We are a small service-robot maker. Hotels and exhibition halls ask us for a human-looking receptionist that greets guests, talks and gestures beside a touchscreen.

1. A life-size humanoid android on a stationary stand, with a separate touchscreen kiosk joined to it by one floor cable. It need not walk. We will build 30 a year.
2. Adult height, 1.5 to 1.95 m from sole to crown. Upright with its arms down, it must pass an 800 × 2,000 mm door. The stand may cover 600 × 850 mm, loose leads aside.
3. No more than 140 kg in all.
4. It must face a guest 80° to either side, raise a straight arm forward to horizontal in 1.5 s, and hold out a 0.2 kg leaflet. The hands open and close.
5. The face is seen from 1 m. It must speak, look about, blink and smile.
6. It stands free behind a belt barrier. It must not tip or stay bent under 250 N forward on its back (1.4 m up), 150 N sideways on a shoulder (1.5 m), 150 N backward at the base of the head (1.7 m), or 250 N backward on a rear handle. Sites without a barrier allow floor fixings.
7. Indoor use, ten hours a day. Rated 230 V, 1,150 W, from a 10 A socket through a detachable lead with an IEC C13 connector. The housing must be earthed.
8. The kiosk stands free and carries our stock screen: 500 × 294 × 30 mm, VESA 100, M4. The screen lies between 0.75 and 1.2 m up.
9. The guest and the attendant each need a stop control, 0.9 to 1.2 m up. Stopping ends all movement but not speech or screen.
10. Aim for €20,000 a set to build, and €30,000 for all tooling.
11. Our edge-finishing tumbler takes parts up to 300 mm; anything larger costs hand work.

## Design

**What the shoves and the leaflet demand**

The shove from behind gives 250 × 1.4 = 350 N·m at the floor, and the one from the side 150 × 1.5 = 225 N·m. A push on the head loads the waist, 1.165 m up, with 150 × 0.535 = 80 N·m.

I allow 2 kg for the upper arm, 1 kg for the forearm and 0.4 kg for the hand. Held straight out with the leaflet, the arm loads its shoulder with 9.81 × (2 × 0.14 + 1 × 0.40 + 0.4 × 0.60 + 0.2 × 0.61) = 10.2 N·m.

**Choices that shape the figure**

| Question | Chosen | Rejected, and why |
|---|---|---|
| Standing | Two steel columns inside the legs | One column behind them: strong enough, but always in view |
| Tipping | Heavy steel frame at the rear | Thicker deck: its weight acts about 0.36 m behind the front pads' rims; the frame's acts about 0.58 m behind |
| Leaning waist | Universal joint and two self-locking actuators | Rotary shoulder drives: 26 N·m peak against 80, and no hold without power |
| Arm joints | Strain wave drives | Bus servos: 0.6 N·m continuous against 10.2 |
| Fingers | Tendons from the forearm | A servo at each joint: its body is 24 mm deep, a finger about 16 |
| Hard covers | Sintered nylon | Moulding: over 30 different covers, even at €3,000 a tool, cost over €90,000 |
| Face | Silicone skin moved from behind | Jointed mask: its seams show at 1 m |

**A stand that stays down**

The deck is 10 mm steel on four rigid 60 mm pads. Behind the figure, a 10 mm hoop serves as handle and as side frames for the electronics housing, and 20 mm cheeks add weight.

My working estimate for the whole set is 108 kg, but the rear steel may bring it to about 124 kg, of which figure and platform are 100 kg. With their centre of mass about 0.38 m behind the front pads' rims, that gives roughly 375 N·m against 350. Sideways it is about 234 against 225. Below about 96 kg the sideways margin is gone, and below about 93 kg the forward one. These figures are for an upright figure with its arms down: a full forward lean with both arms held out costs about 25 N·m and a full sideways lean about 11, which leaves no margin. They also count on pads that stay flat: about the pads' middles, 30 mm further in, only about 345 and 204 N·m remain. The finished set must be weighed, and tipped at full lean and reach too. All four pads must move 45 mm outward and the front pair 50 mm forward, under a stand of 596 × 793 mm: 375 + 981 × 0.050 = 424 N·m and 234 + 981 × 0.045 = 278. The larger deck and skirt weigh about 8 kg more (0.093 m² of 10 mm steel alone is 7.3), which adds about 20 to each. The worst poses ask 350 + 25 = 375 and, with an arm stretched to the side, 225 + 11 + 10 = 246; about the pads' middles 412 and 266 remain, under a tenth to spare. If figure and platform then weigh under 108 kg, ballast at the rear must make it up. Four holes in the deck take M10 floor studs where there is no barrier.

Each column is 40 × 40 × 4 tube. Near its foot it carries half of 250 × 1.27 N·m; over a section modulus of about 5,400 mm³ that is about 30 MPa, where S235 yields at 235.

**Waist and neck**

The trunk turns on a 120 mm crossed roller ring, so the yaw drive carries no tilting load. Ring seat and drive bore are milled in one setting after the pelvis is welded. Two 1,100 N actuators, 40 mm behind the universal joint, give 2 × 1,100 × 0.040 = 88 N·m when the trunk is upright. At the full 10° bow their lever shrinks to 31 mm and they give 69 N·m, so the push on the head and the shove from behind must be tested in that pose. The shove asks more there, as trunk and held-out arms add to it: 250 × 0.235 + 25 = 84 N·m. Each actuator needs a static holding load of 84 / (2 × 0.031) = 1,350 N, and a tenth more for the guessed weights.

Three servos move the neck: one turns a 12 mm steel stem, and two tilt the head through cranks and rods. Under the head push the stem bends by 150 × 0.148 = 22 N·m at its upper bearing, 148 mm below the neck's universal joint; that is about 130 MPa, against a yield strength of 900 if the 42CrMo4 is bought quenched and tempered. The tilt drives peak at 4 N·m and the push makes about 7, so the head is forced back against the servos' gears; whether they survive must be tested. The peak set for pitch must rise to at least 7 N·m; with 17 mm cranks and the rods 31.5 mm behind the joint, the servos can give 2 × 3 × 31.5 / 17 = 11. At full roll, 25° of the 30° pitch remains.

**Torque at the body's joints**

| Axis | Needs, N·m | Gives, continuous / peak |
|---|---|---|
| Waist yaw | 4 (1.5 kg·m² to 45°/s in 0.3 s) | 20 / 26 |
| Waist pitch, roll | 80 (84 bowed, held by the locked screws), 50 | 80 / 88 upright |
| Neck pitch | 2 × 9.81 × 0.06 = 1.2 | 2.2 / 4 |
| Neck roll | 2 × 9.81 × 0.085 × sin 15° = 0.4 | 0.8 / 4 |
| Neck yaw | friction and acceleration only | 0.6 / 3 |
| Shoulder pitch, roll | 10.2 | 20 / 26 |
| Arm twist, elbow | 3.0 (forearm, hand and leaflet) | 8 / 12 |
| Forearm twist | 0.25 (wrist bent 30°) | 0.6 / 3 |
| Wrist | 9.81 × (0.4 × 0.08 + 0.2 × 0.09) = 0.5 | 0.6 / 3 |
| Digit | 0.2 × 9.81 × 0.075 = 0.15 | 0.3 / 0.4 |

Nine joints share two sizes of motor and 100:1 reducer. Each hub runs on ball bearings. On the large hub two pins on a 20 mm circle carry the torque: 26 / (2 × 0.010) = 1,300 N each at peak. The arm hangs on the twist hub alone, so that hub has four bearings in two spaced pairs.

One servo closes both joints of a digit. A crossed cord keeps their angles equal, and an elastic cord opens them.

**A face that moves**

The skin is 2.4 mm thick, and thicker at nose and lips. It is buttoned on 20 studs. Eight sit on servo levers at brows, cheeks and lip corners; a 12 mm lever swinging 20° each way moves the skin 8 mm. Two studs on the jaw draw down the lower lip. Three more small servos move eyes and lids. Skin forces remain to be measured.

**Materials and processes at 30 sets a year**

| Pieces | Material | Process and what it asks |
|---|---|---|
| Deck, cheeks, rear panel | S235 | Laser-cut, welded, powder-coated; edges of deck and panel broken by hand |
| Hoop, skirt, kiosk foot and column | S235 | Laser-cut, and rolled where curved; edges broken by hand |
| Housing cover | DC01 | Laser-cut and folded; edges broken by hand |
| Leg columns | S235 | Sawn tube, drilled and tapped; edges broken by hand |
| Pelvis bridge | S235 | Folded, welded to its stiffener, then milled |
| Spine posts | C45 | Turned |
| Drive housings; hubs | 6061; 7075 | Turned, drilled in a jig |
| Rotor shafts | 42CrMo4 | Turned, journals ground |
| Shoulder yokes, arm plates | 7075 | Milled from both sides |
| Elbow plates | 7075 | Laser-cut |
| Hard covers, hands, skull frame | PA12 | Laser-sintered; visible pieces smoothed and painted, the ears dyed |
| Face, throat, nape, abdomen | Silicone | Pressed in moulds; the face's edges at ears and hairline lean 4° so that its mould shuts |

Only the silicone pieces need moulds. Most small metal parts are tumbled. The cheeks, under 290 mm each way, just fit. Deck, rear panel, leg columns, hoop, skirt, cover and the kiosk's large plates are too big for the tumbler. Their hand bevelling is extra labour, and until it is done those edges are sharp; for deck, panel and columns it isn't in the model yet.

Reducers, motors, servos, actuators, bearings, universal joints, cameras, computer and supplies are bought.

**Leads that survive the joints**

Motor power climbs one leg to a fused board in the chest; data, the stop circuit and the amplifier's power climb the other. Leads cross waist and neck in loose bows. In the arm, the lead makes a loose turn and a quarter in a tray, which takes up ±90° of twist. Steel pins stop shoulder pitch and arm twist 3° past their ranges, so that a runaway drive cannot wind up the lead.

The motors have their own 1,000 W supply behind a safety relay. Computer, screen and amplifier run from a separate 150 W supply, so either stop button leaves them on. Unplugging the floor cable also stops the motors.

There are no brakes. Without power the driver boards short the motor windings, and a raised arm sinks slowly. That saves weight and cost, but the sinking speed must be tested. To end all movement, the eight arm drives need spring-applied brakes, which make them longer, heavier and dearer. The arm must grow to take them: its twist drive ends 3.5 mm below the roll drive, and its elbow drive 0.5 mm from the pivot plate. Whether neck, face, forearms and wrists stay put without power must be tested, and so must the fingers, which elastic cords pull open.

**Building and servicing it**

Platform and columns come first, then waist and chest with the neck. Most leg and trunk covers follow, then the arms, the head with its skin, and last the kiosk. Drives are built on the bench.

Four screws free the housing cover. Inlet and fan stay wired on the fixed rear panel, and every unit inside is screwed down from above.

**Check against the brief**

| Need | Verdict |
|---|---|
| 1. One floor cable, no walking | Met |
| 2. Size | Met: 1,750 mm sole to crown, 1,840 overall; stand 506 × 743 mm with the mains connector. With its arms at its sides the figure is no wider than the stand, so it passes the 800 × 2,000 mm door. The larger stand, 596 × 793, stays within 600 × 850 |
| 3. Mass | Met by estimate as drawn: 108 to 124 kg. The larger deck brings the upper figure to 132, and the kiosk's foot and the arm brakes must fit in the last 8; to be weighed |
| 4. Facing, arm, leaflet | Facing, arm and hands met: 30° + 65° = 95°; each finger joint bends 80°; 90° at 90°/s takes 1.0 s plus a short run-up; 10.2 of 20 N·m. Leaflet to be tested: lying in the palm it needs 0.5 of the wrist's 0.6 N·m, but with its middle more than about 0.15 m from the wrist it overloads that servo in a long hold, for which the wrist needs a stronger one |
| 5. Face | All motions provided; look and skin life to be tested |
| 6. Shoves and handle | Missed at full lean or reach, to be tested upright: at 124 kg for the set, upright with its arms down, it tips at about 270 N from behind and 156 N from the side; at full lean or reach no margin is left, and at 108 kg it would tip under both shoves. The bowed waist and the neck servos' gears are weak spots under the push on the head, and the bowed waist under the shove from behind too. Backward tipping met at 124 kg: 150 × 1.7 = 255 N·m on the head and 250 × 0.634 = 159 on the handle, against 981 × 0.34 = 333, or 304 about the pads' middles |
| 7. Supply | Rated load 24 × (33 + 4.7) = 905 W before supply losses; brief peaks exceed 1,150 W, so the drives' current limits must be added up and matched to the rating and the inlet's fuse. C13 lead and earthing met; input power and ten-hour duty to be tested |
| 8. Kiosk | Screen met: 0.83 to 1.09 m up, VESA 100. Foot not safe: about 45 N at the screen starts to tilt it, and guests will lean there. It must become larger and heavier, at a cost in floor space; its size has to be worked out within the 8 kg that the larger deck leaves for it and the arm brakes |
| 9. Stops | Heights met: 1.06 m at the kiosk, 1.0 m on the back of the pelvis; speech and screen stay on. End of all movement missed: without brakes a raised arm still sinks slowly |
| 10. Cost | Not costed: parts and labour for a set, and the moulds, must be priced before release. Served by covers without tools, two shared drive sizes and bus servos in the light joints |
| 11. Tumbler | Met, at a cost in labour: the tumbled parts fit; deck, rear panel, leg columns, hoop, skirt, cover and the kiosk's large plates need hand work |

The model that follows has none of these changes yet. I hold back its release for the pads, the kiosk's foot, the arm brakes, the waist actuators, the missing bevels, the costing, and the neck's setting, which must be raised ahead of the push test.

design.py (build123d, millimetres) builds the pieces and their assembly, and ends with product, the parts list, where each made piece names the folder of its shop programs. Part 1 of 6:

FILE: design.py
"""Life-size android concierge on a platform, with its touchscreen kiosk.

The figure faces -y and its left is +x. Skins come first, then the pieces from the floor upward,
each group followed by the function that fits it together."""
import math
from bisect import bisect
from collections import defaultdict, namedtuple
from contextlib import contextmanager
from functools import cache
from itertools import accumulate

from build123d import *


# ---------------------------------------------------------------- main sizes
DECK_Z = 90  # the soles
WALL, SEAM, LAND = 2.5, 1, 0.9  # shells, their seams, and the land that ends a slanting edge
SOFT_WALL, SHUT_OFF = 2.4, 4  # silicone covers; degrees by which their edges and their moulds' partings lean from the pull
LEAN = math.tan(math.radians(SHUT_OFF))
EDGE_BREAK, SCREW_HOLE = 0.3, 6  # on laser-cut edges that a hand meets; smaller holes lie under a head
COLUMN_X, COLUMN_Y = 103, 22
ANKLE_Z, KNEE_Z = 215, 620
WAIST_Y, WAIST_Z = -22, 1165  # where the three waist axes cross
SHOULDER_X, SHOULDER_Y, SHOULDER_Z = 196, -22, 1474
ARM_SEAM, UPPER_ARM, CUFF_END, FOREARM = 112, 282, 80, 236  # down the arm from shoulder and elbow
NECK_Y, NECK_Z = -45, 1655  # where the three neck axes cross
EYE_X, EYE_Y, EYE_Z, EYE_R = 32, -128, 1727, 13
ARM_SPLAY = {1: 15, -1: 16}  # pose by side, degrees; 1 is the figure's left
ELBOW_BEND, FOREARM_TURN = {1: 12, -1: 4}, {1: -35, -1: 12}
SHOULDER_BACK = 3
FINGER_CURL = {1: (4, 4, 4, 4), -1: (34, 30, 32, 34)}

PITCH = {2: 0.4, 2.5: 0.45, 3: 0.5, 4: 0.7, 5: 0.8, 6: 1, 8: 1.25, 10: 1.5}
CLEAR = {2: 2.4, 2.5: 2.9, 3: 3.4, 4: 4.5, 5: 5.5, 6: 6.6, 8: 9, 10: 11}
SINK = 2.24  # ISO 10642 head over its thread
X, Y, Z = Vector(1, 0, 0), Vector(0, 1, 0), Vector(0, 0, 1)
ADD, CUT, KEEP = Mode.ADD, Mode.SUBTRACT, Mode.INTERSECT
SIDES = (1, -1)
HAND = {1: "left", -1: "right"}
FACES = {-1: "front", 1: "back"}
FAR, HERE = 2000, Pos()


# ---------------------------------------------------------------- features
def outline(corners):
    """A sketch through corners (u, v) or (u, v, radius)."""
    points, ends = [Vector(*c[:2]) for c in corners], []
    for k, (p, corner) in enumerate(zip(points, corners)):
        if len(corner) < 3 or not corner[2]:
            ends.append((p, None, p))
            continue
        back, on = (points[k - 1] - p).normalized(), (points[(k + 1) % len(points)] - p).normalized()
        half = math.acos(back.dot(on)) / 2
        leg = corner[2] / math.tan(half)
        ends.append((p + back * leg, p + (back + on).normalized() * (corner[2] / math.sin(half) - corner[2]), p + on * leg))
    edges = []
    for (a, middle, b), after in zip(ends, ends[1:] + ends[:1]):
        if middle is not None:
            edges.append(Edge.make_three_point_arc(a, middle, b))
        if (after[0] - b).length > 1e-6:
            edges.append(Edge.make_line(b, after[0]))
    return Face(Wire(edges))


def oblong(u0, u1, v0, v1, radius=0):
    return [(u0, v0, radius), (u1, v0, radius), (u1, v1, radius), (u0, v1, radius)]


def symmetric(half):
    """The corners for u >= 0, and their mirror image."""
    return [*half, *[(-c[0], *c[1:]) for c in reversed(half) if c[0]]]


def prism(axis, corners, start, end, mode=ADD):
    """Extrudes a sketch along an axis. Corners are (y, z) for "x", (x, z) for "y" and (x, y) for "z"."""
    plane, way = {"x": (Plane.YZ, X), "y": (Plane.XZ, Y), "z": (Plane.XY, Z)}[axis]
    return extrude(Pos(way * start) * (plane * outline(corners)), amount=end - start, dir=way, mode=mode)


def block(x0, x1, y0, y1, z0, z1, mode=ADD):
    return prism("z", oblong(*sorted((x0, x1)), *sorted((y0, y1))), *sorted((z0, z1)), mode)


Strip = namedtuple("Strip", "axis line t")  # bent sheet: its middle line, with the inside radius at each corner


def bent(strip, start, end):
    line, sides = [Vector(*c[:2]) for c in strip.line], {1: [], -1: []}
    ways = [(b - a).normalized() for a, b in zip(line, line[1:])]
    for p, corner, before, after in zip(line, strip.line, ways[:1] + ways, ways + ways[-1:]):
        out = Z.cross(before + after) / (1 + before.dot(after)) * strip.t / 2
        for s in SIDES:
            radius = corner[2] + strip.t * (s * before.cross(after).Z < 0) if len(corner) > 2 else 0
            sides[s].append(((p + out * s).X, (p + out * s).Y, radius))
    prism(strip.axis, sides[1] + sides[-1][::-1], start, end)


def turned(profile, mode=ADD):
    """Revolves a profile of (radius, z) about z."""
    return revolve(Plane.XZ * outline(profile), Axis.Z, mode=mode)


def rod(start, way, d, length):
    return Solid.make_cylinder(d / 2, length, Plane(Vector(start), z_dir=way))


def bosses(starts, way, d, length, mode=ADD):
    add([rod(p, way, d, length) for p in starts], mode=mode)


def circle_of(count, radius, z=0, first=45):
    return [Vector(radius, 0, z).rotate(Axis.Z, first + 360 * k / count) for k in range(count)]


Bore = namedtuple("Bore", "at way d depth tap tap_depth sink ream", defaults=(0, 0, 0, False))


def plain(points, way, d, depth, ream=False):
    return [Bore(Vector(p), way, d, depth, ream=ream) for p in points]


def sunk(points, way, size, depth):
    return [Bore(Vector(p), way, CLEAR[size], depth, sink=round(SINK * size, 2)) for p in points]


def tapped(points, way, size, depth, blind=False):
    return [Bore(Vector(p), way, round(size - PITCH[size] + 0.001, 2 if size < 3 else 1), depth + blind * 3 * PITCH[size], size, depth) for p in points]


def drill(bores):
    """Cuts a table of holes; threads stand at their major diameter."""
    add([rod(b.at, b.way, b.tap or b.d, b.tap_depth or b.depth) for b in bores], mode=CUT)
    more = [rod(b.at, b.way, b.d, b.depth) for b in bores if b.tap and b.depth > b.tap_depth]
    more += [Solid.make_cone(b.sink / 2, b.d / 4, b.sink / 2 - b.d / 4, Plane(b.at, z_dir=b.way)) for b in bores if b.sink]
    if more:
        add(more, mode=CUT)


def drill_point(bore):
    add(Solid.make_cone(bore.d / 2, 0, 0.3 * bore.d, Plane(bore.at + bore.way * bore.depth, z_dir=bore.way)), mode=CUT)


def hand_broken(blank, welded=lambda at: False):
    """A steel piece too large for tumbler and vise: its cut edges are broken with a hand beveller, all but screw holes and feet that are welded down."""
    normals = defaultdict(list)
    for face in blank.faces():
        for edge in face.edges():
            normals[edge].append(face.normal_at(edge @ 0.5))
    with BuildPart() as part:
        add(blank)
        sharp = [edge @ 0.5 for edge, ways in normals.items() if abs(ways[0].dot(ways[-1])) < 0.1 and not welded(edge @ 0.5) and not (edge.is_closed and edge.length < math.pi * SCREW_HOLE)]
        chamfer([edge for edge in part.edges() if edge @ 0.5 in sharp], EDGE_BREAK)
    return part.part


def other_hand(piece):
    with BuildPart() as part:
        mirror(piece, about=Plane.YZ)
    return part.part


# ---------------------------------------------------------------- lists that the product is made from
pieces, places, bodies = {}, defaultdict(list), defaultdict(list, stand=[])
joins, joints, stops, loops, couples, drives, cables, bends, tools = ([] for _ in range(9))
benches = [[]]  # the order of assembly, and the groups that are being built aside

WHITE, BLACK, POWDER = "#ecebe8 paint", "#121214 paint", "#1d1d1f paint"
NYLON, ANODISED, ALLOY = "dark grey plastic", "black anodised", "aluminium 6061-T6"


def threads(bores):
    listed = [{"male": False, "d": b.tap, "pitch": PITCH[b.tap], "from": list(b.at), "to": list(b.at + b.way * b.tap_depth)} for b in bores if b.tap]
    return {"threads": listed} if listed else {}


def made(name, material, finish, bores=(), **words):
    pieces[name] = {"folder": name.lower().replace(" ", "_"), "material": material, "finish": finish, **threads(bores), **words}
    return cache


def polar(radius, degrees):
    return radius * math.cos(math.radians(degrees)), radius * math.sin(math.radians(degrees))


def bought(name, what, material, finish, grams, bores=(), **words):
    pieces[name] = {"bought": what, "material": material, "finish": finish, "grams": grams, **threads(bores), **words}
    return cache


def frame(origin, z_way=Z, x_way=None):
    return Plane(Vector(origin), z_dir=z_way, x_dir=x_way).location


def point(place, *p):
    return (place * Pos(*p)).position


def heading(place, way):
    return point(place, way) - place.position


def flipped(side, v):
    return Vector(side * Vector(v).X, Vector(v).Y, Vector(v).Z)


def sided(side, place, turn=0):
    """A left-hand place on that side. turn: 180 for a piece that is symmetric about its own XZ plane instead of YZ."""
    if side > 0:
        return place
    return frame(flipped(side, place.position), flipped(side, heading(place, Z)), -flipped(side, heading(place, X))) * Rot(0, 0, turn)


def copy_of(piece, place, body):
    places[piece].append(place)
    bodies[body].append(f"{piece}-{len(places[piece])}")
    return bodies[body][-1]


def way_in(place, way, travel):
    """A direction, or a list of moves from the seat outward."""
    return {"path": [list(heading(place, move)) for move in way]} if isinstance(way, list) else {"from": list(heading(place, way)), "travel": travel}


def put(piece, place, body, way=Z, travel=60, unit=()):
    """One step of the order: a copy comes from `way` in its own frame. unit: (piece, place, body) of the other parts of a bought unit."""
    names = [copy_of(piece, place, body), *[copy_of(*other) for other in unit]]
    benches[-1].append({"put": names, **(way_in(place, way, travel) if benches[-1] else {})})
    return names if unit else names[0]


@contextmanager
def aside(name, way, travel=0):
    """What is put inside is built on the bench, and then comes from `way` as one."""
    benches.append([])
    yield
    steps = benches.pop()
    benches[-1] += [{"group": name, "steps": steps}, {"put": ["@" + name], **way_in(HERE, way, travel)}]


def hinge(name, on, moves, at, axis, limits=None, kind="hinge", **words):
    joints.append({"name": name, "type": kind, "on": on, "moves": moves, "at": list(at), "axis": list(axis), **({"range": limits} if limits else {}), **words})


def in_tree_order(some, body):
    return [j for joint in some if joint["on"] == body for j in (joint, *in_tree_order(some, joint["moves"]))]


def drive(joint, by, rated, peak, speed, **words):
    drives.append({"joint": joint, "by": list(by), "rated": rated, "peak": peak, "speed": speed, "brake": False, **words})


def cable(d, *runs, side=1, finish="black rubber"):
    """Each run is (body, frame, points); a point may carry its direction as a second item."""
    stations = [(body, place, p) for body, place, points in runs for p in points]
    spots = [point(place, p[0] if len(tuple(p)) == 2 else p) for _, place, p in stations]
    through = []
    for k, (body, place, p) in enumerate(stations):
        legs = [(b - a).normalized() / (b - a).length for a, b in zip(spots[max(k - 1, 0):k + 1], spots[max(k, 1):k + 2])]
        way = heading(place, p[1]) if len(tuple(p)) == 2 else sum(legs, Vector())
        through.append([body, list(flipped(side, spots[k])), list(flipped(side, way.normalized()))])
    cables.append({"d": d, "finish": finish, "through": through})


def quarter(start, way, onward, radius):
    """Three points of a right-angle bend."""
    return [(Vector(start) + (way * s + onward * (1 - c)) * radius, way * c + onward * s) for c, s in (polar(1, a) for a in (0, 45, 90))]


# ---------------------------------------------------------------- skins
# A skin is a list of level sections (z, x0, x1, y0, y1, fullness); fullness 2 is an ellipse and 6 nearly a rectangle.
def centred(rows):
    return [(z, -half, half, *rest) for z, half, *rest in rows]


def through(rows, t):
    """The row at t, on curves that pass through the given rows and never overshoot them."""
    k = min(max(bisect([r[0] for r in rows], t) - 1, 0), len(rows) - 2)
    rates = [[(v - u) / (rows[i + 1][0] - rows[i][0]) for u, v in zip(rows[i], rows[i + 1])] for i in (max(k - 1, 0), k, min(k + 1, len(rows) - 2))]
    slopes = [[2 * p * q / (p + q) if p * q > 0 else 0 for p, q in zip(a, b)] for a, b in zip(rates, rates[1:])]
    h = rows[k + 1][0] - rows[k][0]
    s = (t - rows[k][0]) / h
    return [(1 + 2 * s) * (1 - s) ** 2 * a + s * (1 - s) ** 2 * h * p + s * s * (3 - 2 * s) * b + s * s * (s - 1) * h * q for a, b, p, q in zip(rows[k], rows[k + 1], *slopes)]


def swell(u, v, power=2):
    return math.exp(-math.hypot(u, v) ** power)


class Skin:
    """A lofted outer body. relief(x, z) lifts its front; lining does so for the inside, if that differs; closed: which ends have a floor."""

    def __init__(self, rows, levels=18, around=24, relief=None, lining=None, closed=(False, False), crowd=0.0):
        self.rows, self.levels, self.around, self.closed, self.crowd = rows, levels, around, closed, crowd
        self.relief, self.lining = relief, lining or relief

    def row(self, z, inset):
        here, above = through(self.rows, z), through(self.rows, z + 0.01)
        leans = [math.atan((above[i] - here[i]) / 0.01 * (1 if i % 2 else -1)) for i in range(1, 5)]
        drop = sum(map(math.sin, leans)) / 4
        sides = [here[i] + (1 if i % 2 else -1) * inset * (1 - math.sin(a) * drop) / math.cos(a) for i, a in enumerate(leans, 1)]
        return [z - inset * drop, *sides, here[5]]

    def section(self, row, relief):
        z, x0, x1, y0, y1, n = row
        points = []
        for k in range(self.around):
            turn = 2 * math.pi * (k + self.around * 3 // 8) / self.around
            turn -= self.crowd * math.sin(turn)
            u, v = math.sin(turn), -math.cos(turn)
            reach = (abs(u) ** n + abs(v) ** n) ** (-1 / n)
            x, y = (x0 + x1 + (x1 - x0) * u * reach) / 2, (y0 + y1 + (y1 - y0) * v * reach) / 2
            points.append(Vector(x, y - (relief(x, z) * min(1, -3 * v) if relief and v < 0 else 0), z))
        return Wire([Edge.make_spline(points, periodic=True, parameters=list(range(self.around + 1)))])

    @cache
    def body(self, inset=0):
        """The solid within the skin, or the room that lies `inset` under it."""
        heights = self.levels
        if isinstance(heights, int):
            run = [0, *accumulate(math.hypot(b[0] - a[0], max(abs(v - u) for u, v in zip(a[1:5], b[1:5]))) for a, b in zip(self.rows, self.rows[1:]))]
            heights = [through([(s, r[0]) for s, r in zip(run, self.rows)], run[-1] * k / (heights - 1))[1] for k in range(heights)]
        rows = [self.row(z, inset) for z in heights]
        for end, way in ((0, -1), (-1, 1)):
            if inset > 0 and not self.closed[end]:
                rows[end][0] = heights[end] + way * max(0.3, way * (rows[end][0] - heights[end]))
        return Solid.make_loft([self.section(r, self.lining if inset > 0 else self.relief) for r in rows])

    def y_at(self, x, z, face=-1):
        """Where the front (-1) or back (1) lies."""
        _, x0, x1, y0, y1, n = through(self.rows, z)
        depth = max(1 - abs((2 * x - x0 - x1) / (x1 - x0)) ** n, 0) ** (1 / n)
        return (y0 + y1 + face * (y1 - y0) * depth) / 2 - (self.relief(x, z) if self.relief and face < 0 else 0)

    def spot(self, x, z, face=-1):
        """A point of the skin, and the way that it faces."""
        p, across, up = (Vector(u, self.y_at(u, w, face), w) for u, w in ((x, z), (x + 0.1, z), (x, z + 0.1)))
        return p, (up - p).cross(across - p).normalized() * face


def chest_relief(x, z):
    """Breast plates with a crease under them, a hollow over the breastbone, and the arch of the ribs."""
    crease = 1364 + 22 * (abs(x) / 135) ** 3 + 6 * swell(x / 14, 0)
    plates = 3.5 * (1 + math.tanh((z - crease) / 5)) * swell(0, max(z - 1385, 0) / 75)
    return plates - 2 * swell(x / 16, (z - 1400) / 60) + 3 * swell(x / 45, (z - 1300) / 45, 4)


def belly_relief(x, z):
    """Three shallow hollows down the middle and two on each flank."""
    middle = sum(swell(x / 52, (z - level) / tall, 6) for level, tall in ((1256, 22), (1186, 30), (1105, 26)))
    return -2.5 * (middle + sum(swell((abs(x) - out) / 17, (z - level) / 38, 4) for out, level in ((88, 1218), (96, 1112))))


# (x, z, half width, half height, lift, slant) of each swelling of the face, and of its mirror image
FACE_FORMS = [(31, 1728, 19, 11, -5, 0), (32, 1727, 13, 9, 4.5, 0), (28, 1748, 24, 7, 3, -0.08), (43, 1693, 17, 18, 7, 0.2),
              (0, 1622, 20, 12, 4, 0), (0, 1656, 28, 20, 3, 0), (31, 1658, 6, 8, -2.5, 0), (0, 1638, 16, 4, -2.5, 0)]
FACE_DETAILS = [(0, 1718, 7.5, 20, 8, 0), (0, 1701, 9, 13, 10, 0), (0, 1689, 10, 8, 14, 0), (14, 1685, 6, 6.5, 8, 0),
                (7, 1660, 14, 3.6, 3, 0), (0, 1647, 18, 4, 5, 0.15), (0, 1670, 3.5, 6, -1.2, 0), (27, 1675, 9, 5, -1.8, -1.3)]


def sculpt(forms):
    return lambda x, z: sum(lift * swell((side * x - at) / wide, (z - level - slant * (abs(x) - at)) / tall)
                            for at, level, wide, tall, lift, slant in forms for side in (SIDES if at else (1,)))


FOOT = Skin([(DECK_Z, 63, 153, -132, 94, 3.2), (100, 62, 154, -133, 95, 3.1), (114, 64, 152, -124, 94, 2.9), (126, 65, 149, -100, 92, 2.7),
             (145, 66, 145, -62, 88, 2.5), (170, 67, 141, -32, 83, 2.4), (195, 67, 140, -15, 79, 2.5), (ANKLE_Z, 67, 139, -9, 77, 2.6)], 20, 32)
SHIN = Skin([(ANKLE_Z + SEAM, 67, 139, -9, 77, 2.6), (270, 68, 138, -8, 75, 2.6), (350, 65, 142, -13, 76, 2.5), (400, 62, 148, -18, 82, 2.4),
             (460, 58, 157, -25, 91, 2.3), (520, 57, 158, -33, 86, 2.3), (580, 59, 154, -43, 68, 2.4), (KNEE_Z, 60, 153, -45, 56, 2.6)])
THIGH = Skin([(KNEE_Z + SEAM, 58, 155, -48, 57, 2.7), (660, 53, 158, -54, 61, 2.6), (740, 35, 163, -67, 72, 2.5), (830, 19, 169, -79, 82, 2.5),
              (900, 14, 169, -81, 85, 2.5), (950, 13, 165, -78, 84, 2.5), (1012, 14, 157, -72, 76, 2.6)])
PELVIS = Skin(centred([(948, 140, -74, 62, 2.6), (975, 152, -92, 78, 2.7), (1010, 154, -102, 84, 2.8), (1060, 146, -108, 78, 2.8), (1118, 134, -110, 68, 2.8)]), 12, 32)
BELLY = Skin(centred([(1050, 144, -103, 75, 2.8), (1080, 138, -105, 71, 2.8), (1116, 129, -106, 64, 2.8), (1150, 116, -110, 58, 2.7), (1190, 111, -115, 56, 2.6),
                      (1232, 111, -116, 57, 2.6), (1256, 105, -114, 54, 2.5), (1284, 97, -111, 51, 2.4)]), 36, 56, belly_relief, crowd=0.45)
BELLY_RIM = Skin(BELLY.rows, [1050, 1065, 1080, 1095], 32)
HIP = Skin([(910, 32, 152, -60, 66, 2.5), (950, 21, 158, -69, 74, 2.5), (990, 28, 150, -68, 68, 2.6), (1030, 44, 143, -58, 55, 3.2)], 10)
CHEST = Skin(centred([(1248, 118, -121, 64, 2.8), (1290, 127, -125, 71, 3), (1350, 141, -126, 78, 3.1), (1400, 151, -125, 80, 3.3), (1450, 156, -118, 76, 3.5),
                      (1490, 156, -105, 66, 3.5), (1514, 153, -90, 54, 3.4)]),
             [1248, 1262, 1278, 1294, 1310, 1325, 1338, *range(1348, 1397, 6), 1405, 1417, 1432, 1448, 1464, 1478, 1491, 1503, 1514], 56, chest_relief, crowd=0.4)
NECK = Skin(centred([(1514, 150, -88, 52, 3.2), (1526, 136, -88, 46, 2.6), (1541, 112, -89, 38, 2.2), (1559, 82, -91, 27, 2.1), (1579, 62, -93, 16, 2.1),
                     (1605, 54.5, -96, 9.5, 2.05), (1635, 53, -97, 8, 2), (1655, 52, -96, 7, 2), (1672, 50, -94, 4, 2)]), 22, 32)
HEAD = Skin(centred([(1606, 11, -130, -110, 2), (1611, 23, -139, -97, 2.1), (1622, 36, -144, -80, 2.2), (1640, 51, -147, -46, 2.3), (1660, 61, -149, -10, 2.3),
                     (1690, 68, -150, 12, 2.5), (1730, 72, -150, 20, 2.8), (1768, 71, -150, 22, 2.6), (1800, 62, -139, 14, 2.3), (1824, 44, -118, -6, 2.1),
                     (1836, 22, -90, -32, 2), (1840, 6, -68, -52, 2)]),
            [1606, 1607, 1609, 1612, *range(1616, 1640, 4), *range(1640, 1700, 3), *range(1700, 1760, 4), 1760, 1766, 1774, 1783, 1792, 1801, 1809, 1816, 1823, 1829, 1834, 1838, 1840],
            72, sculpt(FACE_FORMS + FACE_DETAILS), sculpt(FACE_FORMS), (True, True), 0.62)
HEAD_LINING = Skin(HEAD.rows, relief=HEAD.lining)
HEAD_PLAIN = Skin(HEAD.rows, 30, 32, closed=(True, True))
# Arm skins lie in the left arm's frame: z up the arm from the shoulder, elbow or wrist, +x outward.
DELTOID = Skin([(-ARM_SEAM + SEAM, -40, 41, -43, 43, 2.9), (-70, -40, 42, -46, 46, 2.9), (-38, -40, 46, -51, 51, 3), (-8, -40, 46, -53, 53, 3.3),
                (15, -40, 40, -51, 51, 3.4), (30, -36, 29, -47, 47, 3.4), (39, -26, 10, -36, 36, 3)], 14, closed=(False, True))
BICEPS = Skin(centred([(-272, 41, -39, 39, 3.2), (-235, 42, -41, 41, 3.1), (-175, 42, -44, 44, 3), (-ARM_SEAM - SEAM, 41, -43, 43, 2.9)]), 8)
CUFF = Skin(centred([(-CUFF_END + SEAM, 42, -42, 42, 2.7), (-45, 43, -42, 43, 2.9), (-5, 42, -38, 40, 3.1)]), 6)
FOREARM_SKIN = Skin(centred([(-222, 24, -30, 30, 3), (-195, 29, -34, 34, 2.8), (-150, 38, -40, 40, 2.6), (-115, 41, -42, 42, 2.6), (-CUFF_END - SEAM, 40, -41, 41, 2.6)]), 10)
PALM = Skin([(-100, -10, 11, -39, 39, 4), (-85, -13, 15, -41, 41, 3.6), (-55, -17, 18, -39, 39, 3.2), (-34, -18, 18, -35, 35, 3), (-22, -17, 17, -29, 29, 3)], 8)
FINGERTIP = Skin([(-44, -9, -5, -2, 2, 2), (-42.5, -11, -2, -5, 5, 2), (-38, -12, 1, -7, 7, 2.2), (-28, -10, 5, -7.5, 7.5, 2.4), (-18, -8, 7.5, -8, 8, 2.6), (-3, -8, 8, -8, 8, 2.8)], 14, 16)
THUMB_TIP = Skin([(-34, -3, 1, -2, 2, 2), (-32.5, -6, 4, -5, 5, 2), (-28, -8, 6, -8, 8, 2.2), (-18, -8.5, 8, -9.5, 9.5, 2.4), (-3, -8.5, 8.5, -9, 9, 2.6)], 12, 16)
THUMB = Skin([(-58, -8, 8, -9, 9, 2.8), (-44, -9, 9, -10, 10, 2.8), (-20, -11, 12, -12, 12, 2.5), (10, -11, 12, -13, 13, 2.6)], 6, 16)


def shell(skin, posts=(), wall=WALL):
    """The skin's wall, with posts that grow from it inward."""
    add(skin.body())
    add(skin.body(wall).cut(*posts) if posts else skin.body(wall), mode=CUT)


def edge_land(skin, start, spots, face, under=0):
    """Blunts the feather edge that a slanting cut leaves. The land follows the skin through spots (x, z), and is cut from x = start outward.

    under: how far under the skin it lies, where the feather is on the inside."""
    line = [(skin.y_at(x, z, face) - face * under, z) for x, z in spots]
    clear = 8 * (-face if under else face)
    prism("x", line + [(y + clear, z) for y, z in line[::-1]], *sorted((start, math.copysign(200, start))), CUT)


# A cover's fixing: the point where its post bears, the way out through the skin, the screw, and the floor under its head.
Fixing = namedtuple("Fixing", "foot way size length floor", defaults=(3,))


def posts(fixings, length=150):
    return [rod(f.foot, f.way, 2 * f.size + 4.5, length) for f in fixings]


def well(f, length):
    return rod(Vector(f.foot) + f.way * f.floor, f.way, 2 * f.size + 0.6, length).fuse(rod(Vector(f.foot) - f.way, f.way, f.size + 0.5, f.floor + 2))


def wells(fixings, length=150):
    """Sinks the screws' heads into their posts."""
    add([well(f, length) for f in fixings], mode=CUT)


def sockets(fixings, length=150):
    """The posts of the piece that tapping screws go into."""
    return [rod(f.foot, -f.way, 2 * f.size + 3, length) for f in fixings]


def pilots(fixings, past_tip=1):
    add([rod(f.foot, -f.way, round(0.79 * f.size, 1), f.length - f.floor + past_tip) for f in fixings], mode=CUT)


# ---------------------------------------------------------------- screws and bearings
STANDARD = {"Cap": "ISO4762 M", "Sunk": "ISO10642 M", "Button": "ISO7380 M", "Tapping": "TAPPING "}
CAP_HEAD = {2: 3.8, 2.5: 4.5, 3: 5.5, 4: 7, 5: 8.5, 6: 10, 8: 13, 10: 16}


@cache
def make_screw(kind, d, length):
    r = d / 2
    head = {"Cap": lambda: [(r, 0), (CAP_HEAD[d] / 2, 0), (CAP_HEAD[d] / 2, d), (0, d)],
            "Sunk": lambda: [(r, r - SINK * r), (SINK * r, 0), (0, 0)],
            "Button": lambda: [(r, 0), (1.9 * r, 0), (1.8 * r, 0.2 * d), (0.8 * r, 0.55 * d), (0, 0.55 * d)],
            "Tapping": lambda: [(r, 0), (1.9 * r, 0), (1.9 * r, 0.48 * d), (1.25 * r, 0.83 * d), (0, 0.83 * d)]}[kind]()
    tip = [(0.2 * r, -length), (r, 0.8 * d - length)] if kind == "Tapping" else [(r, -length)]
    with BuildPart() as part:
        turned([(0, -length), *tip, *head])
        with BuildSketch(Plane.XY.offset(head[-1][1])):
            RegularPolygon(0.37 * d, 6)
        extrude(amount=-0.35 * d, mode=CUT)
    return part.part


def screws(kind, d, length, place, seats, way, body, side=1, well_deep=4, across=None):
    """Drives screws whose heads bear at `seats` in that frame and look along `way`. Machine screws without a lock nut get threadlocker.

    across: where they are brought from, if they reach their holes sideways."""
    name = f"{kind} screw {'' if kind == 'Tapping' else 'M'}{d:g}x{length:g}"
    pieces[name] = {"bought": f"{STANDARD[kind]}{d:g}x{length:g}", "finish": "blackened steel"}
    names = [copy_of(name, sided(side, place * frame(p, way)), body) for p in seats]
    move = lambda v: list(flipped(side, heading(place, v)))
    benches[-1].append({"put": names, **({"from": move(way), "travel": length + well_deep} if across is None else {"path": [move(way * (length + well_deep)), move(across)]})})
    return names


def fasten(fixings, place, body, side=1, well_deep=4):
    for way, size, length in dict.fromkeys((tuple(f.way), f.size, f.length) for f in fixings):
        seats = [Vector(f.foot) + f.way * f.floor for f in fixings if (tuple(f.way), f.size, f.length) == (way, size, length)]
        screws("Button" if size in PITCH else "Tapping", size, length, place, seats, Vector(way), body, side, well_deep)


BEARINGS = {"6806": (30, 42, 7, 24), "6705": (25, 32, 4, 7), "6801": (12, 21, 5, 6), "MR126": (6, 12, 4, 1.7)}  # bore, outside, width, grams


@cache
def make_bearing_ring(code, which):
    bore, outside, width, _ = BEARINGS[code]
    split = bore / 2 + (outside - bore) * 0.18
    with BuildPart() as part:
        turned(oblong(bore / 2, split, 0, width) if which == "inner" else oblong(split + 0.05, outside / 2, 0, width))
    return part.part


def bearing(code, place, fixed, turning, way):
    bore, outside, width, grams = BEARINGS[code]
    for which, share in (("outer", 0.7), ("inner", 0.3)):
        bought(f"Bearing {code} {which} ring", f"ball bearing {code}-2Z {bore}x{outside}x{width}", "bearing steel 100Cr6", "steel", round(grams * share, 1))
    return put(f"Bearing {code} outer ring", place, fixed, way, unit=[(f"Bearing {code} inner ring", place, turning)])


NUTS = {4: (7, 3.2, 5), 8: (13, 6.8, 9.2), 10: (16, 8.4, 10)}  # across flats, height, and height with a nylon insert


@cache
def make_nut(kind, d):
    flats, high, locking = NUTS[d]
    with BuildPart() as part:
        with BuildSketch():
            RegularPolygon(flats / 2, 6, major_radius=False)
        extrude(amount=high)
        if kind == "Lock":
            turned([(0, high), (0.47 * flats, high), (0.4 * flats, locking), (0, locking)])
        bosses([(0, 0, 0)], Z, d, locking, CUT)
    return part.part


def nut(kind, d, place):
    name = f"{kind} nut M{d}"
    pieces[name] = {"bought": f"{'ISO10511' if kind == 'Lock' else 'ISO4032'} M{d}"}
    put(name, place, "stand", Z, 4 * d)


@cache
def make_grommet(hole, plate, bore):
    r, inside = hole / 2, bore / 2
    with BuildPart() as part:
        turned([(inside, 1.5), (r + 1.2, 1.5), (r + 1.2, 0), (r, 0), (r, -plate), (r + 1.2, -plate), (r, -plate - 1.5), (inside, -plate - 1.5)])
    return part.part


def grommet(hole, plate, bore, place, body="stand"):
    name = f"Grommet {hole}x{plate}x{bore}"
    bought(name, f"slit rubber grommet for a {hole} hole in a {plate} plate, bore {bore}", "rubber", "black rubber", round(0.001 * (hole ** 2 - bore ** 2) * (plate + 3), 1))
    put(name, place, body, Z, plate + 6)


@cache
def make_spring_pin(d, length):
    with BuildPart() as part:
        r, half = d / 2, length / 2
        turned([(0, -half), (r - 0.3, -half), (r, 0.5 - half), (r, half - 0.5), (r - 0.3, half), (0, half)])
    return part.part


def pin(d, length, place, body, into, way=Z):
    name = f"Spring pin {d}x{length}"
    bought(name, f"coiled spring pin ISO 8750 {d} x {length}", "stainless steel", "steel", round(0.0045 * d * d * length, 1))
    joins.append([put(name, place, body, way, length + 6), into, "press"])
    return joins[-1][0]


AXLE_TIGHT, AXLE_PLAY = 0.03, 0.3  # a plain pin in nylon: the reamed hole that grips it, and the printed one that runs on it


@cache
def make_dowel_pin(d, length):
    with BuildPart() as part:
        r = d / 2
        turned([(0, 0), (r - 0.15, 0), (r, 0.5), (r, length - 0.5), (r - 0.15, length), (0, length)])
    return part.part


def axle(d, length, place, body, into):
    """A plain ground pin, its middle at that place."""
    name = f"Dowel pin {d}x{length}"
    pieces[name] = {"bought": f"ISO2338 {d}x{length}"}
    joins.append([put(name, place * Pos(0, 0, -length / 2), body, Z, length + 6), into, "press"])


def axle_seats(points, way, d, depth):
    return plain(points, way, d - AXLE_TIGHT, depth, True)


STOP_PIN_D, STOP_PIN_LONG, STOP_PIN_TIGHT, OVERRUN = 6, 20, 0.02, 3  # end stops, pressed into aluminium, meet so many degrees past a joint's range


def stop_seats(points, way, depth):
    return plain(points, way, STOP_PIN_D - STOP_PIN_TIGHT, depth, True)


LOOM_D, CLIP_BACK, CLIP_LONG = 4, 3.9, 6  # the lead to each drive; a clip's back from the lead's middle


def cable_clip(place):
    """Two jaws that a lead along x snaps into from +z, and that grip its jacket."""
    with BuildPart() as clip:
        prism("x", symmetric([(3.8, -CLIP_BACK), (3.8, 2.8, 0.8), (2.2, 2.8), (1.6, 1.8), (1.6, 0)]), -CLIP_LONG / 2, CLIP_LONG / 2)
        bosses([(-CLIP_LONG / 2, 0, 0)], X, LOOM_D, CLIP_LONG, CUT)
    add(place * clip.part)


def circuit_board(length, width, holes, d):
    with BuildPart() as part:
        with BuildSketch():
            Rectangle(length, width)
            with Locations(*holes):
                Circle(d / 2, mode=CUT)
        extrude(amount=BOARD)
    return part.part


# ---------------------------------------------------------------- joint drives, in two sizes
# z runs along the axis; the link's plate lies on the housing at z = 0 and the hub's face stands at HUB_FACE.
PLATE, HUB_FACE, PILOT_HIGH, LEAD_IN = 4, 5, 2, 0.4
RATIO = 100
SEAT_TIGHT = 0.007  # N7 seats, on the radius
SHAFT_D, SHAFT_SEAT, END_WALL = 6, 8, 5
SEAT_SLIP, WAVE_WASHER = 0.005, 0.5  # the rotor's rear bearing floats in an H7 seat, on a wave washer of this fitted height
BOARD, DRIVE_BOARD_D, LEAD_WAY_D = 1.6, 38, 6
BOARD_TURN, BOARD_EAR_ANGLE, PHASE_ANGLE, HALL_ANGLE = 135, 22.5, 157.5, -22.5  # the board lies face down; its ears and the motor's leads by its own angles
PHASE_PLUG, HALL_PLUG = (0, 9), (5.5, -10.5)  # their mouths, on the board's motor side
BOARD_EAR_R, BOARD_EAR, PIVOT_D, FEEDBACK_D = 21.5, 5.4, 12, 3
PLUG_ANGLE, ELBOW_CLIP = 225, 12.5  # where the bus plug points; the elbow's cable clip in front of it
SPIGOT_D, SPIGOT_HIGH, PIN_PROUD = 8, 2, 4  # a spigot on each end of the hub, 0.02 under size, centres link and flexspline; two pins carry the torque


class Drive:
    """Frameless 24 V motor with Hall sensors, flat strain wave set, hub on ball bearings, and driver board.

    A rod from the hub runs through the rotor's shaft, so that the board's 12-bit encoder reads the joint's own angle.
    rows: bearings at each end of the housing; spread: between them; works: the drive whose reducer and motor it takes."""

    def __init__(self, name, d, code, gear_long, stator_long, hub_screw, hub_circle, tie, watts, rated, peak, gear_grams, motor_grams, rows=1, spread=2, works=None):
        self.rows, self.works = rows, works or self
        self.name, self.r, self.code, self.hub_screw, self.tie, self.rated, self.peak = name, d / 2, code, hub_screw, tie, rated, peak
        self.bore_r, self.seat_r, self.width = BEARINGS[code][0] / 2, BEARINGS[code][1] / 2, BEARINGS[code][2]
        self.pilot_r, self.bolt_r, self.register_r, self.stator_r, self.rotor_r = self.seat_r + 1.5, self.r - 3, self.r - 6, self.r - 6, self.r - 14
        self.hub_r, self.hub_circle = self.bore_r + 1.5, hub_circle
        self.hub_end = PILOT_HIGH - 2 * rows * self.width - spread
        self.gear_top = self.hub_end - 2
        self.motor_top = self.gear_top - gear_long
        self.stator_top = self.motor_top - END_WALL - 1
        self.shield_top = self.stator_top - stator_long - 2
        self.shaft_end = self.shield_top - 3.5
        self.rear_shoulder = self.shaft_end + END_WALL + WAVE_WASHER
        self.board_top = self.shaft_end - 4
        self.cap_top = self.board_top - BOARD
        self.end = self.cap_top - 6.4
        self.ties = lambda z: circle_of(4, self.bolt_r, z, 0)
        self.mounts = lambda z: circle_of(4, self.bolt_r, z)
        self.hub_holes = lambda z: circle_of(4, hub_circle, z)
        self.pin_holes, self.pin_long = lambda z: circle_of(2, hub_circle, z, 0), 2 * hub_screw + 2
        self.cap_holes = lambda z: [p for p in self.mounts(z) if p.X + p.Y > -1]
        deep = -self.gear_top > 12
        self.flex_holes = lambda z: circle_of(8, hub_circle + 1.5, z, 22.5) if hub_screw > 3 else circle_of(4, hub_circle, z, 0)
        self.shaft_tip = self.hub_end - 5.2
        self.journals = [(SHAFT_D + 0.004, self.motor_top - END_WALL, self.shaft_tip), (SHAFT_D + 0.004, self.shaft_end, self.rear_shoulder)]  # k5
        self.shaft_bores = plain([(0, 0, self.shaft_tip)], -Z, FEEDBACK_D + 0.5, self.shaft_tip - self.shaft_end)
        reach = 8 if deep else -self.gear_top
        self.housing_bores = tapped(self.mounts(0), -Z, 3, reach, deep) + tapped(self.ties(self.gear_top), Z, 3, reach, deep)
        self.hub_bores = tapped(self.hub_holes(HUB_FACE), -Z, hub_screw, 2 * hub_screw + 1.5, True) + tapped(self.flex_holes(self.hub_end), Z, 3, 6, True)
        self.hub_bores += plain(self.pin_holes(HUB_FACE), -Z, hub_screw, self.pin_long - PIN_PROUD)
        self.hub_bores += plain([(0, 0, self.hub_end - SPIGOT_HIGH)], Z, FEEDBACK_D, self.shaft_end + tie - self.hub_end + SPIGOT_HIGH + 1, True)
        self.motor_bores = plain(self.ties(self.motor_top), -Z, CLEAR[3], self.motor_top - self.shield_top)
        self.shield_bores = plain(self.ties(self.shield_top), -Z, CLEAR[3], self.shield_top - self.board_top) + tapped(self.cap_holes(self.board_top), Z, 3, self.shield_top - self.board_top)
        self.shield_bores += tapped(circle_of(2, BOARD_EAR_R, self.board_top, BOARD_TURN - BOARD_EAR_ANGLE), Z, 2, 4.5, True)
        made(f"{name} housing", ALLOY, ANODISED, self.housing_bores)
        made(f"{name} hub", "aluminium 7075-T6", "aluminium", self.hub_bores)
        if works:
            return
        made(f"{name} motor case", ALLOY, ANODISED)
        made(f"{name} end shield", ALLOY, ANODISED, self.shield_bores)
        made(f"{name} rotor shaft", "alloy steel 42CrMo4", "steel")
        bought(f"{name} feedback rod", f"ground stainless steel shaft {FEEDBACK_D} f7 x {tie}", "stainless steel", "steel", round(0.056 * tie, 1))
        made(f"{name} drive cap", "PA12", NYLON)
        gear = f"flat strain wave reducer set {d} mm, {RATIO}:1, {rated} N m"
        motor = f"frameless brushless motor {2 * self.stator_r:g} x {stator_long}, 24 V {watts} W, with Hall sensors"
        for part, what, finish, grams in (("circular spline", gear, "steel", 0.5 * gear_grams), ("flexspline", gear, "steel", 0.2 * gear_grams), ("wave generator", gear, "steel", 0.3 * gear_grams),
                                          ("stator", motor, "copper", 0.7 * motor_grams), ("rotor", motor, "steel", 0.3 * motor_grams)):
            bought(f"{name} {part}", what, "steel", finish, round(grams))

    def locating(self, place, thick):
        """The holes for spigot and pins through a link on the hub."""
        back, way = HUB_FACE + thick, heading(place, -Z)
        return plain([point(place, 0, 0, back)], way, SPIGOT_D, thick, True) + plain([point(place, p) for p in self.pin_holes(back)], way, self.hub_screw, thick)


LARGE = Drive("Large", 60, "6806", 10.5, 18, 4, 10, 50, 60, 20, 26, 130, 150)
SMALL_SIZES = (50, "6705", 9, 14, 3, 8.5, 45, 40, 8, 12, 80, 75)  # the boards' current limits, 3.25 and 2.5 A, set the peaks
SMALL = Drive("Small", *SMALL_SIZES)
TWIST = Drive("Twist", *SMALL_SIZES, rows=2, spread=10, works=SMALL)  # the arm hangs on this hub alone; its four bearings take a tilt of 26 N m


@cache
def make_housing(size):
    seat, c, lip = size.seat_r - SEAT_TIGHT, LEAD_IN, size.seat_r - 1.2
    front, rear = PILOT_HIGH - size.rows * size.width, size.hub_end + size.rows * size.width
    with BuildPart() as part:
        turned([(seat + c, PILOT_HIGH), (size.pilot_r - c, PILOT_HIGH), (size.pilot_r - 0.02, PILOT_HIGH - c), (size.pilot_r - 0.02, 0), (size.r - c, 0), (size.r, -c),
                (size.r, size.gear_top), (size.register_r + c, size.gear_top), (size.register_r, size.gear_top + c), (size.register_r, size.hub_end), (seat + c, size.hub_end),
                (seat, size.hub_end + c), (seat, rear), (lip, rear), (lip, front), (seat, front), (seat, PILOT_HIGH - c)])
        drill(size.housing_bores)
    return part.part


@cache
def make_hub(size):
    c, shank, shoulder, spigot = LEAD_IN, size.bore_r + 0.003, size.bore_r + 1.2, SPIGOT_D / 2 - 0.01
    top, low = HUB_FACE + SPIGOT_HIGH, size.hub_end - SPIGOT_HIGH
    with BuildPart() as part:
        turned([(0, top), (spigot - c, top), (spigot, top - c), (spigot, HUB_FACE), (size.hub_r - c, HUB_FACE), (size.hub_r, HUB_FACE - c), (size.hub_r, PILOT_HIGH + 0.3), (shoulder, PILOT_HIGH),
                (shank, PILOT_HIGH), (shank, size.hub_end + c), (shank - c, size.hub_end), (spigot, size.hub_end), (spigot, low + c), (spigot - c, low), (0, low)])
        drill(size.hub_bores)
        for bore in size.hub_bores[-3:]:
            drill_point(bore)
    return part.part


@cache
def make_circular_spline(size):
    inside, register = size.register_r - 1, size.register_r - 0.02
    with BuildPart() as part:
        turned([(inside, size.gear_top + 1.5), (register, size.gear_top + 1.5), (register, size.gear_top), (size.r, size.gear_top), (size.r, size.motor_top),
                (size.register_r, size.motor_top), (size.register_r, size.motor_top + 1.2), (inside, size.motor_top + 1.2)])
        drill(plain(size.ties(size.gear_top), -Z, CLEAR[3], 12))
    return part.part


@cache
def make_flexspline(size):
    cup, boss = size.register_r - 1.3, size.bore_r + 1.2
    with BuildPart() as part:
        turned([(SPIGOT_D / 2, size.hub_end), (boss, size.hub_end), (boss, size.hub_end - 2.5), (cup, size.hub_end - 2.5), (cup, size.motor_top + 1.5), (cup - 0.5, size.motor_top + 1.5),
                (cup - 0.5, size.hub_end - 3), (SPIGOT_D / 2, size.hub_end - 3)])
        drill(plain(size.flex_holes(size.hub_end), -Z, CLEAR[3], 3))
    return part.part


@cache
def make_wave_generator(size):
    """Pressed on the shaft until its nose stops on the bearing's inner ring."""
    bore, cam, nose, low = SHAFT_D / 2 - 0.007, size.register_r - 2.1, SHAFT_SEAT / 2, size.motor_top + 1.5
    with BuildPart() as part:
        turned([(bore, size.motor_top - 1), (nose, size.motor_top - 1), (nose, low), (cam, low), (cam, size.shaft_tip), (bore, size.shaft_tip)])
    return part.part


@cache
def make_motor_case(size):
    c, top, seat = LEAD_IN, size.motor_top, BEARINGS["MR126"][1] / 2 - SEAT_TIGHT
    with BuildPart() as part:
        turned([(seat - 1, top + 1), (size.register_r - 0.3, top + 1), (size.register_r - 0.02, top + 0.7), (size.register_r - 0.02, top), (size.r, top), (size.r, size.shield_top),
                (size.stator_r + c, size.shield_top), (size.stator_r, size.shield_top + c), (size.stator_r, size.stator_top), (size.stator_r - 1.5, size.stator_top),
                (size.stator_r - 1.5, top - END_WALL), (seat + c, top - END_WALL), (seat, top - END_WALL + c), (seat, top - 1), (seat - 1, top - 1)])
        drill(size.motor_bores)
    return part.part


@cache
def make_stator(size):
    with BuildPart() as part:
        turned(oblong(size.rotor_r + 0.4, size.stator_r - 0.02, size.shield_top + 2, size.stator_top))
    return part.part


@cache
def make_rotor(size):
    with BuildPart() as part:
        turned(oblong(SHAFT_SEAT / 2 + 0.02, size.rotor_r, size.shield_top + 3, size.stator_top - 1))
    return part.part


@cache
def make_rotor_shaft(size):
    c, r, tip = 0.3, size.journals[0][0] / 2, size.shaft_tip
    front, rear = size.motor_top - END_WALL, size.rear_shoulder
    with BuildPart() as part:
        turned([(0, tip), (r - c, tip), (r, tip - c), (r, front), (SHAFT_SEAT / 2, front), (SHAFT_SEAT / 2, rear), (r, rear), (r, size.shaft_end + c), (r - c, size.shaft_end), (0, size.shaft_end)])
        drill(size.shaft_bores)
    return part.part


@cache
def make_feedback_rod(size):
    with BuildPart() as part:
        turned(oblong(0, FEEDBACK_D / 2 - 0.012, size.shaft_end, size.shaft_end + size.tie))
    return part.part


def lead_way(size):
    """Where the phase leads and the Hall leads pass the end shield: under the stator, and open to the room over the board."""
    top = size.shaft_end + END_WALL
    return plain([(*polar(size.rotor_r + 0.5 + LEAD_WAY_D / 2, BOARD_TURN - angle), top) for angle in (PHASE_ANGLE, HALL_ANGLE)], -Z, LEAD_WAY_D, top - size.cap_top)


@cache
def make_end_shield(size):
    c, top, seat, rim = LEAD_IN, size.shaft_end + END_WALL, BEARINGS["MR126"][1] / 2 + SEAT_SLIP, DRIVE_BOARD_D / 2
    with BuildPart() as part:
        turned([(seat + c, top), (size.stator_r - c, top), (size.stator_r - 0.02, top - c), (size.stator_r - 0.02, size.shield_top), (size.r, size.shield_top), (size.r, size.board_top),
                (rim - 0.9, size.board_top), (rim - 0.9, size.shaft_end), (seat - 1, size.shaft_end),
                (seat - 1, size.shaft_end + 1), (seat, size.shaft_end + 1), (seat, top - c)])
        drill(size.shield_bores + lead_way(size))
    return part.part


@bought("Wave washer", "wave washer for bearing preload 11.7 x 9.2 x 0.12, 1 high when free, 17 N/mm", "spring steel", "blackened steel", 0.04, flexible=True)
def make_wave_washer():
    """Presses on the outer ring alone."""
    with BuildPart() as part:
        turned(oblong(9.2 / 2, 11.7 / 2, 0, WAVE_WASHER))
    return part.part


made("Elbow drive cap", "PA12", NYLON)


@cache
def make_drive_cap(size, pivot=False):
    """Covers the board; its window takes the bus plug, and two slots a cable tie. The elbow's cap carries the idle pivot, and a clip for its lead."""
    rim = DRIVE_BOARD_D / 2
    with BuildPart() as part:
        turned([(0, size.end), (size.r - 0.5, size.end), (size.r, size.end + 0.5), (size.r, size.board_top), (rim + 0.3, size.board_top), (rim + 0.3, size.cap_top - 0.4),
                (rim - 0.9, size.cap_top - 0.4), (rim - 0.9, size.end + 1.4), (0, size.end + 1.4)])
        with BuildSketch(Plane.XY.offset(size.board_top)):  # room for the tie screws' heads, and for the board's ears with theirs
            with PolarLocations(size.bolt_r, 4):
                Rectangle(9, 6.2)
            with PolarLocations(BOARD_EAR_R, 2, BOARD_TURN - BOARD_EAR_ANGLE):
                Rectangle(9, BOARD_EAR + 0.8)
        extrude(amount=-4, mode=CUT)
        if pivot:
            turned([(0, size.end), (PIVOT_D / 2 - 0.1, size.end), (PIVOT_D / 2 - 0.1, size.end - 4.5), (PIVOT_D / 2 - 0.6, size.end - 5), (0, size.end - 5)])
            with BuildSketch(Plane.XY.offset(size.end)):
                with PolarLocations(size.r + 1, 1, PLUG_ANGLE):
                    Trapezoid(16, 7, 58, rotation=-90)
            extrude(amount=1.4)
        else:
            with BuildSketch(Plane.XY.offset(size.end)):
                with PolarLocations(4, 2, 45):
                    Rectangle(1.6, 3)
            extrude(amount=2, mode=CUT)
        drill(plain(size.cap_holes(size.board_top), -Z, CLEAR[3], 8))
        with BuildSketch(Plane.XY.offset(size.end)):
            with PolarLocations(size.bolt_r + 2, 3, -45, 270):
                SlotOverall(10, 6)
        extrude(amount=3 + BOARD, mode=CUT)
        with BuildSketch(Plane.XY.offset(size.board_top)):
            with PolarLocations(size.r - 5, 1, PLUG_ANGLE):
                Rectangle(18, 13)
        extrude(amount=-5 - BOARD, mode=CUT)
        if pivot:
            cable_clip(Pos(drive_plug(size, ELBOW_CLIP)) * Rot(0, 0, PLUG_ANGLE))
    return part.part


@made("Drive board", "FR4", "green plastic")
def make_drive_board():
    """Two screws through its ears clamp it, and so the joint's encoder, to the end shield."""
    with BuildPart() as part:
        with BuildSketch() as sketch:
            Circle(DRIVE_BOARD_D / 2)
            SlotCenterToCenter(2 * BOARD_EAR_R, BOARD_EAR, rotation=BOARD_EAR_ANGLE)
            fillet([v for edge in sketch.edges().filter_by(GeomType.LINE) for v in edge.vertices() if Vector(v).length < BOARD_EAR_R], 0.8)
            with PolarLocations(BOARD_EAR_R, 2, BOARD_EAR_ANGLE):
                Circle(1.1, mode=CUT)
        extrude(amount=BOARD)
    return part.part


pieces["Encoder magnet"] = {"bought": f"MAGNET {FEEDBACK_D}x1.5"}  # magnetised across


@cache
def make_encoder_magnet():
    with BuildPart() as part:
        turned(oblong(0, FEEDBACK_D / 2, 0, 1.5))
    return part.part

def fit_drive(joint, size, place, case, output, speed, turned_to=None, cap=None):
    """Builds a drive on the bench, brings it to its plate, and returns the hub's pins. turned_to: the hub's frame, where the pose has turned it."""
    turned_to = turned_to or place
    n, rotor, low = size.works.name, f"{joint} rotor", lambda z: place * Pos(0, 0, z)
    up, set_back = heading(place, Z), Pos(0, 0, size.hub_end - size.works.hub_end)
    works, board = place * set_back, low(size.board_top) * Rot(0, 0, BOARD_TURN) * Rot(180, 0, 0)
    with aside(f"{joint} drive", -up, 90):
        # The hub stands face down on the anvil. A sleeve backs the front outer ring while the housing goes on; a flat punch takes both rings of each rear bearing.
        hub = put(f"{size.name} hub", turned_to, output)
        rings = [bearing(size.code, low(PILOT_HIGH - (k + 1) * size.width), case, output, -Z) for k in range(size.rows)]
        housing = put(f"{size.name} housing", place, case, -Z)
        rings += [bearing(size.code, low(size.hub_end + k * size.width), case, output, -Z) for k in reversed(range(size.rows))]
        pins = [pin(size.hub_screw, size.pin_long, turned_to * Pos(p), output, hub) for p in size.pin_holes(HUB_FACE + PIN_PROUD - size.pin_long / 2)]
        feedback = put(f"{n} feedback rod", works, output, -Z)
        magnet = put("Encoder magnet", low(size.shaft_end - 1.5), output, -Z)
        flexspline = put(f"{n} flexspline", turned_to * set_back, output, -Z)
        screws("Button", 3, 8, turned_to, size.flex_holes(size.hub_end - 3), -Z, output)
        put(f"{n} circular spline", works, case, -Z)
        with aside(f"{joint} motor", -up, 60):
            motor_case = put(f"{n} motor case", works, case)
            front = bearing("MR126", low(size.motor_top - END_WALL), case, rotor, -Z)
            stator = put(f"{n} stator", works, case, -Z)
            shaft = put(f"{n} rotor shaft", works, rotor, -Z)
            magnets = put(f"{n} rotor", works, rotor, -Z)
            generator = put(f"{n} wave generator", works, rotor)
            rear = bearing("MR126", low(size.shaft_end + 1 + WAVE_WASHER), case, rotor, -Z)
            put("Wave washer", low(size.shaft_end + 1), case, -Z)
            put(f"{n} end shield", works, case, -Z)
        screws("Cap", 3, size.tie, place, size.ties(size.board_top), -Z, case)
        put("Drive board", board, case)
        screws("Cap", 2, 5, board, circle_of(2, BOARD_EAR_R, BOARD, BOARD_EAR_ANGLE), Z, case)
        put(cap or f"{n} drive cap", works, case, -Z)
        screws("Cap", 3, 8, place, size.cap_holes(size.end + 3 + BOARD), -Z, case)
    joins.extend([[ring, seat, "press"] for pair in rings for ring, seat in zip(pair, (housing, hub))])
    joins.extend([[front[0], motor_case, "press"], [front[1], shaft, "press"], [rear[1], shaft, "press"], [generator, shaft, "press"],
                  [stator, motor_case, "glue"], [magnets, shaft, "glue"], [feedback, hub, "glue"], [magnet, feedback, "glue"]])
    hinge(rotor, case, rotor, place.position, up)
    couples.append({"follows": rotor, "drive": joint, "ratio": -RATIO, "between": [generator, flexspline], "unit": True})
    drive(joint, (stator, magnets), size.rated, size.peak, speed)
    for way, angle, plug in zip(lead_way(size), (PHASE_ANGLE, HALL_ANGLE), (PHASE_PLUG, HALL_PLUG)):
        cable(2.5, (case, place, [(way.at.X, way.at.Y, z) for z in (size.shield_top + 2, size.shaft_end + 1)]), (case, board, [(*polar(size.rotor_r, angle), -2.4), (*plug, -1.5)]))
    return pins


def drive_plug(size, reach=0):
    """The bus plug in the cap's window, or a point `reach` in front of it."""
    return Vector(DRIVE_BOARD_D / 2 - 1.5 + reach, 0, size.cap_top - 2.5).rotate(Axis.Z, PLUG_ANGLE)


# ---------------------------------------------------------------- bought servos, shaft along +z from the front face
BUS_SERVO = "bus servo 24 V, 212:1, 3 N m, 12-bit absolute encoder, 28.5 x 46.5 x 34"
SERVO_HALF, SERVO_NOSE, SERVO_TAIL, SERVO_DEEP, HORN = 14.25, 11.25, 35.25, 34, 4
HORN_CIRCLE = 8
SERVO_RATED, SERVO_STALL = 0.6, 3  # N m: it gives a fifth of its stall torque for good
SERVO_SIDE_HOLES = [(-8, -11), (-22, -11), (-8, -23), (-22, -23)]  # y, z
SERVO_BORES = [b for s in SIDES for b in tapped([(s * SERVO_HALF, y, z) for y, z in SERVO_SIDE_HOLES], -X * s, 2.5, 6)]
HORN_BORES = tapped(circle_of(4, HORN_CIRCLE, HORN), -Z, 2, 3.5) + tapped(circle_of(4, HORN_CIRCLE, -SERVO_DEEP - HORN), Z, 2, 3.5)


@bought("Bus servo case", BUS_SERVO, "aluminium", "black plastic", 72, SERVO_BORES)
def make_bus_servo_case():
    with BuildPart() as part:
        prism("z", oblong(-SERVO_HALF, SERVO_HALF, -SERVO_TAIL, SERVO_NOSE, 1.5), -SERVO_DEEP, 0)
        drill(SERVO_BORES + plain([(0, 0, 0)], -Z, 8.1, SERVO_DEEP))
    return part.part


@bought("Bus servo horn", BUS_SERVO, "aluminium", "aluminium", 12, HORN_BORES)
def make_bus_servo_horn():
    """Horn and idler disc."""
    with BuildPart() as part:
        back = -SERVO_DEEP
        turned([(0, HORN), (10.25, HORN), (10.25, 0.5), (4, 0.5), (4, back - 0.5), (10.25, back - 0.5), (10.25, back - HORN), (0, back - HORN)])
        drill(HORN_BORES)
    return part.part


def horn_hub(code, high, bores):
    """Lies on a horn and runs in a bearing, so that the servo takes no side load."""
    r = BEARINGS[code][0] / 2 - 0.015
    with BuildPart() as part:
        turned([(0, 0), (r - LEAD_IN, 0), (r, LEAD_IN), (r, high - LEAD_IN), (r - LEAD_IN, high), (0, high)])
        drill(bores)
    return part.part


def horn_hub_bores(high):
    return plain(circle_of(4, HORN_CIRCLE), Z, CLEAR[2], high)


def fit_servo(place, case, output, way, turned_to=None):
    return put("Bus servo case", place, case, way, unit=[("Bus servo horn", turned_to or place, output)])


MICRO_SERVO = "metal-geared micro servo 6 V, 250:1, 0.7 N m, 23 x 12 x 24"
MICRO_HALF, MICRO_NOSE, MICRO_TAIL, MICRO_DEEP = 6, 6, 17, 24
MICRO_SEAT, MICRO_EAR, MICRO_HOLES = -6, 2, (8.5, -19.5)  # under the ears; their thickness; their holes along y
SPLINE_D, SPLINE_FLATS, SPLINE_TOP = 4.8, 3.8, 3.2
MICRO_HORN_D, MICRO_HORN_WIDE, MICRO_HORN_REACH = 7, 4, 8.5
ARM_LOW, MICRO_HORN_TOP, ARM_TOP = 0.6, 4, 5.5  # the printed arm lies over the horn
SPLINE_BORE = tapped([(0, 0, SPLINE_TOP)], -Z, 2, 6)
MICRO_FIXINGS = [Fixing((0, y, MICRO_SEAT), Z, 2.2, 6.5, MICRO_EAR) for y in MICRO_HOLES]


@bought("Micro servo case", MICRO_SERVO, "aluminium", "black plastic", 17)
def make_micro_servo_case():
    with BuildPart() as part:
        block(-MICRO_HALF, MICRO_HALF, -MICRO_TAIL, MICRO_NOSE, -MICRO_DEEP, 0)
        block(-MICRO_HALF, MICRO_HALF, MICRO_HOLES[1] - 2.5, MICRO_HOLES[0] + 2.5, MICRO_SEAT, MICRO_SEAT + MICRO_EAR)
        drill(plain([f.foot for f in MICRO_FIXINGS], Z, 2.4, MICRO_EAR) + plain([(0, 0, 0)], -Z, SPLINE_D + 0.1, 10))
    return part.part


@bought("Micro servo shaft", MICRO_SERVO, "steel", "brass", 2, SPLINE_BORE)
def make_micro_servo_shaft():
    with BuildPart() as part:
        turned(oblong(0, SPLINE_D / 2, -9.9, SPLINE_TOP))
        for s in SIDES:
            block(s * SPLINE_FLATS / 2, s * 3, -3, 3, 0.5, SPLINE_TOP, CUT)
        drill(SPLINE_BORE)
    return part.part


def micro_horn_outline(play):
    half, reach = MICRO_HORN_WIDE / 2 + play, MICRO_HORN_REACH + play
    return symmetric([(half, 0), (half, reach, half)])


@bought("Micro servo horn", "aluminium servo horn, short single arm, for a 25-tooth 4.8 spline", "aluminium", "aluminium", 0.4)
def make_micro_servo_horn():
    with BuildPart() as spline:
        bosses([(0, 0, 0)], Z, SPLINE_D + 0.04, SPLINE_TOP)
        block(-SPLINE_FLATS / 2 - 0.02, SPLINE_FLATS / 2 + 0.02, -3, 3, 0, SPLINE_TOP, KEEP)
    with BuildPart() as part:
        turned(oblong(0, MICRO_HORN_D / 2, ARM_LOW, MICRO_HORN_TOP))
        prism("z", micro_horn_outline(0), MICRO_HORN_TOP - 2.5, MICRO_HORN_TOP)
        add(spline.part, mode=CUT)
        bosses([(0, 0, 0)], Z, CLEAR[2], MICRO_HORN_TOP, CUT)
    return part.part
